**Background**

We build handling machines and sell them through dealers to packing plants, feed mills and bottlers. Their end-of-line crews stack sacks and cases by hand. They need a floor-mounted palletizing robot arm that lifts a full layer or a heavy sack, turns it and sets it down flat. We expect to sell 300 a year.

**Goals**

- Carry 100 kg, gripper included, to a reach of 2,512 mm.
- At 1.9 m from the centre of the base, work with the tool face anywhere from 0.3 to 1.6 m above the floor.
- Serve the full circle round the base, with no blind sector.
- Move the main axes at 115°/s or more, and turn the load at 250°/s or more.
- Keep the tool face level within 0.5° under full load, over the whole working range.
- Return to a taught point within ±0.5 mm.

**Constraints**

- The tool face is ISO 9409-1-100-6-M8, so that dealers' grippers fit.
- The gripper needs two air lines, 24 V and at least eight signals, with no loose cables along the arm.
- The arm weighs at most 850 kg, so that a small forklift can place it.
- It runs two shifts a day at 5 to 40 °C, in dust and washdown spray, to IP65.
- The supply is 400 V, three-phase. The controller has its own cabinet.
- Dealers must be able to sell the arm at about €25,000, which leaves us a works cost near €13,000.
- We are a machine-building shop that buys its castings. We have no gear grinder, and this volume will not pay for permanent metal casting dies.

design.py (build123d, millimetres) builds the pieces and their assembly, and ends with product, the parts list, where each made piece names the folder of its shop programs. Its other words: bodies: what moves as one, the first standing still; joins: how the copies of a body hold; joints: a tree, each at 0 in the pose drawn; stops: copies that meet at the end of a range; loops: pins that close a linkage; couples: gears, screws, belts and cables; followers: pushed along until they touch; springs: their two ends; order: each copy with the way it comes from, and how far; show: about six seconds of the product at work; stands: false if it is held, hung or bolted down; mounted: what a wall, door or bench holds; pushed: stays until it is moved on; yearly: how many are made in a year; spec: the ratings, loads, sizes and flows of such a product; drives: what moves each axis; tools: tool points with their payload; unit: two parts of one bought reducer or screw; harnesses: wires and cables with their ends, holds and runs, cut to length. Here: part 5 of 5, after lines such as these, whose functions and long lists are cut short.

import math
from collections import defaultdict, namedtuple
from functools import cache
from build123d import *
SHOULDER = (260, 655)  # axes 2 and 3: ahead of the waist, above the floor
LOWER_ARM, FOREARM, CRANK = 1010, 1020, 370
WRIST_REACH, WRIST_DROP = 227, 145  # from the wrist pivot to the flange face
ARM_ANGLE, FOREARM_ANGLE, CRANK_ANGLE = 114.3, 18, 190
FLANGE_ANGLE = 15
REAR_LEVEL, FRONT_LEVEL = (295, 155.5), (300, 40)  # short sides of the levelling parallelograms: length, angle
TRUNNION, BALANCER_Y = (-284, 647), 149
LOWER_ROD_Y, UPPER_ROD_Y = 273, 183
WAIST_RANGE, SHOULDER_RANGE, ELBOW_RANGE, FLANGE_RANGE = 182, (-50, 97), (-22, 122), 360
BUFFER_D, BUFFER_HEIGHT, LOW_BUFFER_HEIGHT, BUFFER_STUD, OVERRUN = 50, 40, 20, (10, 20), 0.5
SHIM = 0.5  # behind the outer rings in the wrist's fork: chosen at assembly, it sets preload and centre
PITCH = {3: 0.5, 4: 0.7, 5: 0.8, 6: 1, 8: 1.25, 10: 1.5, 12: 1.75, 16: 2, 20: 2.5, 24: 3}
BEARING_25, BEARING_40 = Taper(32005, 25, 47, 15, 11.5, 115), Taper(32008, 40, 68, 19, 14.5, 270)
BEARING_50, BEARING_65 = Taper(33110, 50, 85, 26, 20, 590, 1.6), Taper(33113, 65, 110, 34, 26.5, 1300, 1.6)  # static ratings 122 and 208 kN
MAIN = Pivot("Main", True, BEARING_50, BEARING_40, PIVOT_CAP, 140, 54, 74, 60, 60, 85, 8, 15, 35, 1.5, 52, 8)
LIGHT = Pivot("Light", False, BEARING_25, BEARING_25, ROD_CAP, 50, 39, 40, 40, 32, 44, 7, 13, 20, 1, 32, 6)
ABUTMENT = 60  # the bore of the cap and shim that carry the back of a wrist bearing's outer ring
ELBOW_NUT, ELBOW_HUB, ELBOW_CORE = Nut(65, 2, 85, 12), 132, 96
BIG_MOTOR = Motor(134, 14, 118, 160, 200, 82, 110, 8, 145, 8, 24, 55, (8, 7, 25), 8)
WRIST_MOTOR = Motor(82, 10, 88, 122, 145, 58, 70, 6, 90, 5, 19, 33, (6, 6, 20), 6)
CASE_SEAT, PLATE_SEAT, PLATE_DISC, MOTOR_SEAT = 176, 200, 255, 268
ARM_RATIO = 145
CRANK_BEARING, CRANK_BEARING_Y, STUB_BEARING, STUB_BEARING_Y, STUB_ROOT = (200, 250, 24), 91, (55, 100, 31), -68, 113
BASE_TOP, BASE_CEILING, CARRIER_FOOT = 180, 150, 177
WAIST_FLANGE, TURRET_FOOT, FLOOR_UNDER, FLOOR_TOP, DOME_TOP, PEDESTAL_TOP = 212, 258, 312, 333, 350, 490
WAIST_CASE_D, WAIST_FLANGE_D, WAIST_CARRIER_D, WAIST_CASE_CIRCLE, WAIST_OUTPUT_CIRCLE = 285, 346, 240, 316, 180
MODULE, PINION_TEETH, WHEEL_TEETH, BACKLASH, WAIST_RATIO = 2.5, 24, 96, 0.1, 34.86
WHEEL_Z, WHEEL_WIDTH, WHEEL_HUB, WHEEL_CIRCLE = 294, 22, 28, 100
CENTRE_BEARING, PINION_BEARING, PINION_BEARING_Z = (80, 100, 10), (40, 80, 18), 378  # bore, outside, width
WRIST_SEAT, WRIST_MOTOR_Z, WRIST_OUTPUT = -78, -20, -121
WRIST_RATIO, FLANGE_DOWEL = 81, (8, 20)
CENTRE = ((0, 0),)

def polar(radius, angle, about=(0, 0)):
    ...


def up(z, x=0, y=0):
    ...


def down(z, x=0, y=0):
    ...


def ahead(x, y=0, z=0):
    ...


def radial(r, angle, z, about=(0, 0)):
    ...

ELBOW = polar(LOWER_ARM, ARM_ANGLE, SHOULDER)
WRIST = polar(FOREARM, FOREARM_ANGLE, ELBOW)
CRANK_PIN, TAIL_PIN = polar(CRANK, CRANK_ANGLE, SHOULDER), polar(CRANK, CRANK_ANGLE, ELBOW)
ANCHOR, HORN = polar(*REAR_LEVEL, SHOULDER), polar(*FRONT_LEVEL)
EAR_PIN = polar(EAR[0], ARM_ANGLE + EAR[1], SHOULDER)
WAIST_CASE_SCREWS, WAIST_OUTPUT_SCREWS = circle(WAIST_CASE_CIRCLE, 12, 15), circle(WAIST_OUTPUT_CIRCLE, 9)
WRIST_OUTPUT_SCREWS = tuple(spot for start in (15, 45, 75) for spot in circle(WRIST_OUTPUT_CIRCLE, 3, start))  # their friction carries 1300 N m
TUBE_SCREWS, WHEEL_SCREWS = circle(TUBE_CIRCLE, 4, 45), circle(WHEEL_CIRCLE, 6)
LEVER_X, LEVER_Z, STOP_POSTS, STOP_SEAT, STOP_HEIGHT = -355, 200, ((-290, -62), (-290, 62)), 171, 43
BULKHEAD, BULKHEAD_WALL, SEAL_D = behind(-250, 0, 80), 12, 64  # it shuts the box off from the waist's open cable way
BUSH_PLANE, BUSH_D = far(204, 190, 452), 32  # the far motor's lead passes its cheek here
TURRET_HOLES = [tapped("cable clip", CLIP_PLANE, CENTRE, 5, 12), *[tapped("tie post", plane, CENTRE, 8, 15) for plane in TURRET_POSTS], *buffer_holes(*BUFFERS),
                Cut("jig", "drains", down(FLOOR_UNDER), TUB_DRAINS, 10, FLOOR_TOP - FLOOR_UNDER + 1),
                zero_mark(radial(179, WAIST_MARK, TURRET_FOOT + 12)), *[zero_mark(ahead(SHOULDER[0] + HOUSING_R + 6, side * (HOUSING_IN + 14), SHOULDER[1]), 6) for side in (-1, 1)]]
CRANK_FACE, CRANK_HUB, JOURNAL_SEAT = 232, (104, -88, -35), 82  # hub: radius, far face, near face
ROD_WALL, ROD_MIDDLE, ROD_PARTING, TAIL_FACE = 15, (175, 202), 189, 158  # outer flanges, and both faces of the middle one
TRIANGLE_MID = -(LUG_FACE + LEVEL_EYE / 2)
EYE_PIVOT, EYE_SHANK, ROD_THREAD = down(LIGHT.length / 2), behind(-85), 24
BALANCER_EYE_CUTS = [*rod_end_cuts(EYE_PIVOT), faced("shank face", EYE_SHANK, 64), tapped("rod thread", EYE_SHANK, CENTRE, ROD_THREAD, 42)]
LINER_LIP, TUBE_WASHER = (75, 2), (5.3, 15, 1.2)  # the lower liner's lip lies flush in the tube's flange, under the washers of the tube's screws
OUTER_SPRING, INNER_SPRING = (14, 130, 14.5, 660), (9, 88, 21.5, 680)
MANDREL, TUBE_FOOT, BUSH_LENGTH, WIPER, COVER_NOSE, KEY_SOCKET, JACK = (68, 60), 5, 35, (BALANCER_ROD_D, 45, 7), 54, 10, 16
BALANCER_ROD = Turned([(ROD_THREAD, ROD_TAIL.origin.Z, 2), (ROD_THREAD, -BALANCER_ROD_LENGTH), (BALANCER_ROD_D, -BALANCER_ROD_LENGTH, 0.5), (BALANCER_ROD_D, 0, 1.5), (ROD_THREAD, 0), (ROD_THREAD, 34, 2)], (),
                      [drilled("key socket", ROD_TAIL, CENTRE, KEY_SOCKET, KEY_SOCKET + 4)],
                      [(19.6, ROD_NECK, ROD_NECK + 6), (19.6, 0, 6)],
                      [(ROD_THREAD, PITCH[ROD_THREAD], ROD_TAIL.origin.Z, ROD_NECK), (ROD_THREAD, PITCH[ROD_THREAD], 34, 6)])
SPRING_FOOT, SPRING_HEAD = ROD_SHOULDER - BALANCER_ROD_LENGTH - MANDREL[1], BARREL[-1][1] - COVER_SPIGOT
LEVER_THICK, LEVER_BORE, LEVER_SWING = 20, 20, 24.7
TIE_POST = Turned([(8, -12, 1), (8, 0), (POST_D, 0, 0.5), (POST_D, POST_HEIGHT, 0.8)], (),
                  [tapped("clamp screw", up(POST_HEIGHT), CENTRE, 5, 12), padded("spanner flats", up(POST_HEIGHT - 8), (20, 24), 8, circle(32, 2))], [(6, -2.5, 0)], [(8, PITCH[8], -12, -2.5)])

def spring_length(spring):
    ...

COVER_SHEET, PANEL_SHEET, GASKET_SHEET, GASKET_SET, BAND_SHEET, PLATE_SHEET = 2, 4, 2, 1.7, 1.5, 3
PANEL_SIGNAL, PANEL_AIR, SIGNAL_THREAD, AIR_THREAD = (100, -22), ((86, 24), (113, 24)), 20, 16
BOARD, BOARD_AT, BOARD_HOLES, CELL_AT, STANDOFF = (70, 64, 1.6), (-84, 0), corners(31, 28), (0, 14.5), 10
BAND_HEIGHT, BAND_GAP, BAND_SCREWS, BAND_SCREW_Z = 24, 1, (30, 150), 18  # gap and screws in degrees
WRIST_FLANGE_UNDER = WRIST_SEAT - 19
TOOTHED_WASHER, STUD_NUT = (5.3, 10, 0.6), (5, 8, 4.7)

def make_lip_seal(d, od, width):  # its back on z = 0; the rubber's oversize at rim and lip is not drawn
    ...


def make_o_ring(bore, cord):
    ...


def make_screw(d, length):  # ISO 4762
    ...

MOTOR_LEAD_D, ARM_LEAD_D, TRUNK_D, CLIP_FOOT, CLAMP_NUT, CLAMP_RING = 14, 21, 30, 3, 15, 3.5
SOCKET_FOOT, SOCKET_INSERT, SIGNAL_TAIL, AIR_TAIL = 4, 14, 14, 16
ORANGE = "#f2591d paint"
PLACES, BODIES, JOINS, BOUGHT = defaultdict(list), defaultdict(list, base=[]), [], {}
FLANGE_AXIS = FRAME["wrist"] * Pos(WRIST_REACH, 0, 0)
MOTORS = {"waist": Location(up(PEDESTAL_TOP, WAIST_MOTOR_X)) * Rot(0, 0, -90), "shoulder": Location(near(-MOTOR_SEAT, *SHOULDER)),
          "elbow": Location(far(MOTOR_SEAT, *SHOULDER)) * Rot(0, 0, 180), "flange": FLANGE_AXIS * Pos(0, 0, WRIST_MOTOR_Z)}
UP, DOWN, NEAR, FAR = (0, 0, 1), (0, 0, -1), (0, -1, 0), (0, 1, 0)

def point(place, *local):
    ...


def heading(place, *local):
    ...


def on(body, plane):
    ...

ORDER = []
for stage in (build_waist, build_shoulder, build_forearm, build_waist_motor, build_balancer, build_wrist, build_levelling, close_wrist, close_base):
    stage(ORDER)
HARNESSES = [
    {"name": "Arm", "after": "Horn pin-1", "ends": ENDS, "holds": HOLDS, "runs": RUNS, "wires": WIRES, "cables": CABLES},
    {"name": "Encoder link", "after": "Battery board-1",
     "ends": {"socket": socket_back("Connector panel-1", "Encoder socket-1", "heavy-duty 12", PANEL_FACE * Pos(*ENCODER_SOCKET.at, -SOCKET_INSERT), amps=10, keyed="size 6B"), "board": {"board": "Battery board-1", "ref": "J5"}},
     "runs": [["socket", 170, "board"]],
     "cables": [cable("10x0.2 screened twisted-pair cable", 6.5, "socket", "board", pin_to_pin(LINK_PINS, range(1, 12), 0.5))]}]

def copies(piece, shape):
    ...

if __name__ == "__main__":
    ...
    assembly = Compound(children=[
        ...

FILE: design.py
        *copies("Lip seal 32x44x7", make_lip_seal(32, 44, 7)),  # Lip seal 32x44x7
        *copies("O-ring 110x2", make_o_ring(110, 2)),  # O-ring 110x2
        *copies("O-ring 67x2", make_o_ring(67, 2)),  # O-ring 67x2
        *copies("Lip seal 50x68x8", make_lip_seal(50, 68, 8)),  # Lip seal 50x68x8
        *copies("Screw M6x25", make_screw(6, 25)),  # Screw M6x25
        *copies("Screw M12x65", make_screw(12, 65)),  # Screw M12x65
        *copies("Painted screw M4x8", make_screw(4, 8)),  # Painted screw M4x8
        *copies("Screw M16x50", make_screw(16, 50)),  # Screw M16x50
        *copies("Screw M5x16", make_screw(5, 16)),  # Screw M5x16
        *copies("Screw M6x12", make_screw(6, 12)),  # Screw M6x12
        *copies("Screw M5x12", make_screw(5, 12)),  # Screw M5x12
        *copies("Painted screw M10x40", make_screw(10, 40)),  # Painted screw M10x40
        *copies("Painted screw M8x25", make_screw(8, 25)),  # Painted screw M8x25
        *copies("Painted screw M8x40", make_screw(8, 40)),  # Painted screw M8x40
        *copies("Screw M16x90", make_screw(16, 90)),  # Screw M16x90
        *copies("Painted screw M10x80", make_screw(10, 80)),  # Painted screw M10x80
        *copies("Screw M8x30", make_screw(8, 30)),  # Screw M8x30
        *copies("Screw M16x120", make_screw(16, 120)),  # Screw M16x120
        *copies("Painted screw M6x16", make_screw(6, 16)),  # Painted screw M6x16
        *copies("Painted screw M6x25", make_screw(6, 25)),  # Painted screw M6x25
        *copies("Painted screw M5x16", make_screw(5, 16)),  # Painted screw M5x16
        *copies("Painted screw M5x30", make_screw(5, 30)),  # Painted screw M5x30
        *copies("Screw M8x25", make_screw(8, 25)),  # Screw M8x25
        *copies("Painted screw M16x20", make_screw(16, 20)),  # Painted screw M16x20
        *copies("Screw M5x20", make_screw(5, 20)),  # Screw M5x20
        *copies("Painted screw M6x10", make_screw(6, 10)),  # Painted screw M6x10
        *copies("Screw M4x10", make_screw(4, 10)),  # Screw M4x10
        *copies("Screw M3x8", make_screw(3, 8)),  # Screw M3x8
        *copies("Screw M3x6", make_screw(3, 6)),  # Screw M3x6
        *copies("Screw M4x8", make_screw(4, 8)),  # Screw M4x8
    ])

# ---------------------------------------------------------------- product
IRON, DUCTILE, A356, C45, ALLOY, GEAR_STEEL = "cast iron", "ductile iron", "aluminium A356", "steel C45", "alloy steel 42CrMo4", "case-hardening steel 16MnCr5"
MADE = [(IRON, ORANGE, "Base, Turret, Motor plate"),
        (DUCTILE, ORANGE, "Lower arm, Crank, Push rod, Triangle, Lower level rod, Upper level rod, Balancer barrel, Balancer eye"),
        (A356, ORANGE, "Forearm, Wrist housing"),
        (C45, ORANGE, "Pivot cap, Rod cap, Wrist cap, Elbow ring, Balancer cover, Barrel cap, Stop pivot"),
        (ALLOY, ORANGE, "Elbow shaft, Push rod pin, Tail pin, Level pin, Horn pin, Stop finger, Stop post"), (GEAR_STEEL, ORANGE, "Trunnion pin"),
        (ALLOY, "bright steel", "Wrist pin, Balancer pin"),
        (C45, "bright steel", "Main spacer, Tail spacer, Light spacer, Elbow spacer, Cable tube, Spring plate"), (DUCTILE, "bright steel", "Crank journal"), ("acetal (POM)", "white plastic", "Spring guide, Tube liner"),
        (C45, "chrome", "Balancer rod"), (C45, "blackened steel", "Tool flange"), (C45, "zinc steel", "Tie post"),
        (GEAR_STEEL, "ground steel", "Waist wheel, Waist pinion"),
        ("phosphor bronze", "bronze", "Balancer bush"), ("spring steel", "blackened steel", "Outer spring, Inner spring"),
        ("structural steel S355", ORANGE, "Stop lever"),
        ("steel DC01", ORANGE, "Connector panel, Battery cover, Waist band"), ("steel DC01", "#262626 paint", "Wrist plate, Floor cover"),
        ("rubber NBR", "black rubber", "Panel gasket, Battery gasket"), ("FR4", "green", "Battery board")]
PIECES = {name: {"folder": name.lower().replace(" ", "_"), "material": material, "finish": finish} for material, finish, names in MADE for name in names.split(", ")}
PIECES.update(BOUGHT)


def thread(d, plane, depth, spots=CENTRE, male=False, pitch=None):
    return [{"male": male, "d": d, "pitch": pitch or PITCH[d], "from": point(Location(plane), *spot, 0), "to": point(Location(plane), *spot, -depth)} for spot in spots]


def buy(name, *parts):
    """parts: (piece, material, finish, grams) and its threads, if any."""
    for piece, material, finish, grams, *threads in parts:
        PIECES[piece] = {"bought": name, "material": material, "finish": finish, "grams": grams, **({"threads": threads[0]} if threads else {})}


for name, shape in (("Balancer rod", BALANCER_ROD), ("Tie post", TIE_POST)):
    PIECES[name]["threads"] = [t for d, pitch, *ends in shape.threads for t in thread(d, up(max(ends)), max(ends) - min(ends), male=True, pitch=pitch)]
for name, cuts in (("Turret", TURRET_HOLES), ("Balancer eye", BALANCER_EYE_CUTS)):
    PIECES[name]["threads"] = [t for c in cuts if c.name in ("tie post", "rod thread") for t in thread(c.d, c.plane, c.depth - 2 * PITCH[c.d])]

RING_STEEL = ("bearing steel 100Cr6", "ground steel")
for size, motor, name, grams in (("Arm", BIG_MOTOR, "AC servo motor, frame 130, 400 V 4 kW, 12.7 N m at 3000 rpm (4500 at most), with 24 V brake and absolute encoder", (4200, 4000, 3000, 1800, 100)),
                                 ("Wrist", WRIST_MOTOR, "AC servo motor, frame 80, 400 V 1 kW, 3.2 N m at 3000 rpm (5000 at most), with 24 V brake and absolute encoder", (1000, 1050, 850, 450, 100))):
    buy(name, (f"{size} motor case", "aluminium A380", "#1c1c1c paint", grams[0]), (f"{size} motor stator", "copper", "copper", grams[1]),
        (f"{size} motor rotor", C45, "bright steel", grams[2], thread(motor.end_screw, down(-motor.shaft_length), 20)),
        (f"{size} motor brake", C45, "zinc steel", grams[3]), (f"{size} motor encoder", "PBT-GF30", "green plastic", grams[4]))
    buy("parallel key DIN6885 A {} x {} x {}, steel C45".format(*motor.key), (f"Key {motor.key[0]}", C45, "bright steel", round(math.prod(motor.key) * 0.0075)))
buy("cycloidal reducer, RV kind, size 160E, ratio 145, 1568 N m, with main bearings and input gear", ("Arm reducer case", ALLOY, "blackened steel", 9600),
    ("Arm reducer carrier", ALLOY, "bright steel", 16800), ("Arm input gear", GEAR_STEEL, "ground steel", 300))
buy("hollow cycloidal reducer, RV kind, size 200C, ratio 34.86, 1960 N m, with main bearings and centre gear",
    ("Waist reducer case", ALLOY, ORANGE, 24600, [t for a in BAND_SCREWS for t in thread(4, radial(WAIST_FLANGE_D / 2 - BAND_SHEET, a, WAIST_FLANGE - BAND_HEIGHT + BAND_SCREW_Z), 9)]),
    ("Waist reducer carrier", ALLOY, "blackened steel", 31000, thread(16, down(CARRIER_FOOT), 30, WAIST_OUTPUT_SCREWS)),
    ("Waist centre gear", GEAR_STEEL, "ground steel", 1500, thread(6, up(WHEEL_Z), 14, WHEEL_SCREWS)))
buy("cycloidal reducer, RV kind, size 25N, ratio 81, 245 N m, with main bearings and input gear", ("Wrist reducer case", ALLOY, ORANGE, 1400),
    ("Wrist reducer carrier", ALLOY, "bright steel", 2400, thread(8, down(WRIST_OUTPUT), 17, WRIST_OUTPUT_SCREWS)), ("Wrist input gear", GEAR_STEEL, "ground steel", 130))
for b in (BEARING_25, BEARING_40, BEARING_50, BEARING_65):
    buy(f"taper roller bearing {b.code}, {b.bore} x {b.od} x {b.width}", (f"Cup {b.code}", *RING_STEEL, b.grams // 3), (f"Cone {b.code}", *RING_STEEL, b.grams - b.grams // 3))
for piece, name, size, grams in (("Centre", "ball bearing 6816", CENTRE_BEARING, 150), ("Pinion", "open ball bearing 6208", PINION_BEARING, 370),
                                 ("Crank", "ball bearing 61840-2RS C3", CRANK_BEARING, 2700), ("Stub", "sealed spherical roller bearing BS2-2211-2RS", STUB_BEARING, 1000)):
    buy("{}, {} x {} x {}".format(name, *size), (f"{piece} bearing outer", *RING_STEEL, grams // 2), (f"{piece} bearing inner", *RING_STEEL, grams // 2))
buy(f"shim ring {ABUTMENT} x {BEARING_40.od} x {SHIM}, hardened spring steel", ("Shim 68", "spring steel", "bright steel", 3))
buy("drawn cup needle bearing HK2520, 25 x 32 x 20", ("Needle bearing", *RING_STEEL, 33))
for p, grams in ((ELBOW_NUT, 200), (MAIN, 65), (LIGHT, 20)):
    buy(f"self-locking bearing locknut M{p.nut}x{p.pitch}", (f"Locknut M{p.nut}", C45, "bright steel", grams, thread(p.nut, down(0), p.nut_width, pitch=p.pitch)))
buy("spring lock washer M6, DIN 127 B, 6.1 x 11.8 x 1.6", ("Earth lock washer", "spring steel", "zinc steel", 1))
buy("large washer M5, ISO 7093, {} x {} x {}".format(*TUBE_WASHER), ("Tube washer", "mild steel S235", "zinc steel", 1.5))
buy("toothed lock washer M5, DIN 6797 A, 5.3 x 10 x 0.6", ("Toothed washer", "spring steel", "zinc steel", 0.2))
PIECES["Earth nut"] = {"bought": f"ISO4032 M{STUD_NUT[0]}"}
buy("self-locking hexagon nut M24, class 10", ("Rod nut", C45, "zinc steel", 110, thread(ROD_THREAD, down(0), 22)))
for piece, d, grams in (("Grease nipple", 6, 3), ("Elbow nipple", 10, 7)):
    buy(f"straight cone-head nipple M{d} for a grease gun", (piece, "mild steel S235", ORANGE, grams, thread(d, up(0), 5.5, male=True)))
buy("sealing screw plug M10, hexagon socket 5", ("Grease plug", "mild steel S235", ORANGE, 7, thread(10, up(0), 8, male=True)))
for piece, height in (("Buffer", BUFFER_HEIGHT), ("Low buffer", LOW_BUFFER_HEIGHT)):
    buy(f"solid polyurethane stop buffer {BUFFER_D} x {height}, 92 Shore A, with stud M{BUFFER_STUD[0]}", (piece, "TPU", "black rubber", round(35 + 2.3 * height), thread(BUFFER_STUD[0], up(0), BUFFER_STUD[1], male=True)))
buy("metal-cased rod wiper {} x {} x {}, nbr".format(*WIPER), ("Rod wiper", "rubber NBR", "black rubber", 16))
PIECES["Flange dowel"] = {"bought": "ISO2338 {}x{}".format(*FLANGE_DOWEL)}
buy(f"cushioned loop clip, {MOTOR_LEAD_D} mm, for M5", ("Lead clip", "PA6", "black plastic", 2))
buy(f"rubber-lined steel loop clamp, {TRUNK_D} mm, for M5", ("Trunk clip", "mild steel S235", "blackened steel", 14))
buy("rubber-lined two-screw pipe clamp, 20 to 23 mm, with M8 boss", ("Harness clamp", "mild steel S235", "blackened steel", 40, thread(8, down(0), CLAMP_NUT)))
buy(f"split rubber cable bush {BUSH_D} x {MOTOR_LEAD_D}", ("Cable bush", "rubber NBR", "black rubber", 18))
buy(f"split cable entry seal for a {SEAL_D} mm hole and a {TRUNK_D} mm bundle, nbr, IP65", ("Cable seal", "rubber NBR", "black rubber", 100))
buy("heavy-duty EMC bulkhead socket, size 10B, three modules of 8 poles and earth, 400 V 16 A, with coding pins, screen clamps and flange gasket, IP65", ("Power socket", "aluminium A380", "grey paint", 190))
buy("heavy-duty EMC bulkhead socket, size 6B, signal insert of 12 poles, 10 A, with flange gasket, IP65", ("Encoder socket", "aluminium A380", "grey paint", 150))
buy("M23 bulkhead socket, 12 poles, with dust cap, IP67", ("Signal socket", "brass C360", "nickel", 70, thread(SIGNAL_THREAD, up(0), SIGNAL_TAIL, male=True, pitch=1.5)))
buy("push-in bulkhead union for 8 mm hose", ("Air union", "brass C360", "nickel", 50, thread(AIR_THREAD, up(0), AIR_TAIL, male=True, pitch=1)))
buy("panel nut M20x1.5", ("Socket nut", "brass C360", "nickel", 6, thread(SIGNAL_THREAD, down(0), 4, pitch=1.5)))
buy("panel nut M16x1", ("Union nut", "brass C360", "nickel", 5, thread(AIR_THREAD, down(0), 5, pitch=1)))
buy("hexagon standoff M3 x 10, tapped through", ("Standoff", "brass C360", "nickel", 2, thread(3, down(0), STANDOFF)))


def hinge(name, parent, child, at, axis=FAR, **more):
    return {"name": name, "type": "hinge", "on": parent, "moves": child, "at": list(at), "axis": list(axis), **more}


def across(spot, y=0):
    return [spot[0], y, spot[1]]


def pose(reach, height, **others):
    """The joint values that bring the flange face to a radius and a height."""
    x, z = reach - WRIST_REACH - SHOULDER[0], height + WRIST_DROP - SHOULDER[1]
    span, line = math.hypot(x, z), math.degrees(math.atan2(z, x))
    rise, fall = (math.degrees(math.acos((a * a + span * span - b * b) / (2 * a * span))) for a, b in ((LOWER_ARM, FOREARM), (FOREARM, LOWER_ARM)))
    return {"shoulder": round(ARM_ANGLE - line - rise, 1), "elbow": round(FOREARM_ANGLE - line + fall, 1), **others}


BARREL_AXIS = on("barrel", ahead(0))
product = {
    "name": "Four-axis palletizing robot, 100 kg",
    "yearly": 300,
    "pieces": PIECES,
    "bodies": dict(BODIES),
    # Screws are class 12.9. They and the balancer's rod take locking compound, and cap faces take sealant
    "joins": JOINS,
    # The controller keeps lower arm and forearm 19 to 172 degrees apart, so each runs its whole range with the other moved first.
    "joints": [
        hinge("waist", "base", "turret", (0, 0, WAIST_FLANGE), UP, range=[-WAIST_RANGE, WAIST_RANGE]),
        hinge("shoulder", "turret", "lower arm", across(SHOULDER, -CASE_SEAT), range=[round(a + ARM_ANGLE - 90, 1) for a in SHOULDER_RANGE], after={"elbow": 35}),
        hinge("elbow", "turret", "crank", across(SHOULDER, CASE_SEAT), range=[a + FOREARM_ANGLE for a in ELBOW_RANGE], after={"shoulder": 80}),
        hinge("forearm pivot", "lower arm", "forearm", across(ELBOW)),
        hinge("push rod pivot", "crank", "push rod", across(CRANK_PIN, -CRANK_FACE)),
        hinge("triangle pivot", "lower arm", "triangle", across(ELBOW, -TRIANGLE_MID)),
        hinge("lower rod pivot", "turret", "lower rod", across(ANCHOR, LOWER_ROD_Y)),
        hinge("upper rod pivot", "triangle", "upper rod", across(polar(*FRONT_LEVEL, ELBOW), UPPER_ROD_Y)),
        hinge("wrist pivot", "forearm", "wrist", across(WRIST)),
        hinge("flange", "wrist", "flange", point(FLANGE_AXIS, 0, 0, WRIST_FLANGE_UNDER), UP, range=[-FLANGE_RANGE - FLANGE_ANGLE, FLANGE_RANGE - FLANGE_ANGLE]),
        hinge("trunnion", "turret", "barrel", across(TRUNNION, BALANCER_Y)),
        {"name": "balancer stroke", "type": "slide", "on": "barrel", "moves": "balancer rod", "at": point(BARREL_AXIS, 0, 0, SPRING_HEAD), "axis": heading(BARREL_AXIS), "range": [-21, 240]},
        hinge("stop lever", "base", "stop lever", (LEVER_X, 0, LEVER_Z), UP, range=[-LEVER_SWING, LEVER_SWING]),
        hinge("waist gear", "turret", "waist gear", (0, 0, WHEEL_Z), UP),
        *[hinge(axis + " rotor", "wrist" if axis == "flange" else "turret", axis + " rotor", point(place), heading(place)) for axis, place in MOTORS.items()]],
    "loops": [{"between": ["push rod", "forearm"], "at": across(TAIL_PIN, -TAIL_FACE), "axis": FAR},
              {"between": ["lower rod", "triangle"], "at": across(polar(*REAR_LEVEL, ELBOW), LOWER_ROD_Y), "axis": FAR},
              {"between": ["upper rod", "wrist"], "at": across(polar(*FRONT_LEVEL, WRIST), UPPER_ROD_Y), "axis": FAR},
              {"between": ["balancer rod", "lower arm"], "at": across(EAR_PIN, BALANCER_Y), "axis": FAR}],
    "couples": [{"follows": "waist gear", "drive": "waist", "ratio": -WAIST_RATIO, "between": ["Waist centre gear-1", "Waist reducer carrier-1"], "unit": True},
                {"follows": "waist rotor", "drive": "waist gear", "ratio": -WHEEL_TEETH / PINION_TEETH, "between": ["Waist pinion-1", "Waist wheel-1"]},
                {"follows": "shoulder rotor", "drive": "shoulder", "ratio": -ARM_RATIO, "between": ["Arm input gear-1", "Arm reducer carrier-1"], "unit": True},
                {"follows": "elbow rotor", "drive": "elbow", "ratio": ARM_RATIO, "between": ["Arm input gear-2", "Arm reducer carrier-2"], "unit": True},
                {"follows": "flange rotor", "drive": "flange", "ratio": WRIST_RATIO, "between": ["Wrist input gear-1", "Wrist reducer carrier-1"], "unit": True}],
    "followers": [{"joint": "stop lever", "between": ["Stop lever-1", "Stop finger-1"], "pushed": True}],
    "stops": [{"joint": "stop lever", "at": side * LEVER_SWING, "between": ["Stop lever-1", f"Stop post-{k}"]} for k, side in enumerate((-1, 1), 1)],
    "springs": [{"copy": name, "from": ["barrel", point(BARREL_AXIS, 0, 0, SPRING_HEAD)], "to": ["balancer rod", point(BARREL_AXIS, 0, 0, SPRING_HEAD - spring_length(spring))]}
                for name, spring in (("Outer spring-1", OUTER_SPRING), ("Inner spring-1", INNER_SPRING))],
    # Rated: motor torque x ratio x 0.85. Peak: the reducer's start and stop torque, or three times the motor's.
    # With 100 kg, at the worst pose, holding / speeding up: waist 0 / 2400, shoulder 1020 / 3000, elbow 1110 / 2700 N m.
    # The shoulder's figures count the balancer; without it the shoulder holds 2460 N m.
    "drives": [{"joint": "waist", "by": ["Arm motor case-3", "Arm motor rotor-3"], "rated": 1500, "peak": 4400, "speed": 128, "brake": True},
               {"joint": "shoulder", "by": ["Arm motor case-1", "Arm motor rotor-1"], "rated": 1560, "peak": 3900, "speed": 131, "brake": True},
               {"joint": "elbow", "by": ["Arm motor case-2", "Arm motor rotor-2"], "rated": 1560, "peak": 3900, "speed": 131, "brake": True},
               {"joint": "flange", "by": ["Wrist motor case-1", "Wrist motor rotor-1"], "rated": 220, "peak": 610, "speed": 297, "brake": True}],
    "tools": [{"on": "Tool flange-1", "at": point(FLANGE_AXIS, 0, 0, -WRIST_DROP), "payload_kg": 100}],
    "harnesses": HARNESSES,
    "order": ORDER,
    "show": [{"move": pose(1650, 1050, waist=-55, flange=55), "seconds": 1.5}, {"move": pose(1650, 700), "seconds": 0.5}, {"move": pose(1500, 1300), "seconds": 0.6},
             {"move": pose(2050, 1100, waist=130, flange=-220), "seconds": 2.8}, {"move": pose(2050, 400), "seconds": 0.7}, {"move": pose(1900, 1200), "seconds": 0.6},
             {"move": {"waist": 0, "shoulder": 0, "elbow": 0, "flange": 0}, "seconds": 2.3}],
    "stands": False,
    "mounted": ["Base-1"],
    "spec": {"grams": 715000, "volts": 400, "ip": 65, "mates": [["Tool flange-1", "PCD 100"]], "loads": [{"on": "Tool flange-1", "newtons": 981, "way": DOWN}]},
}
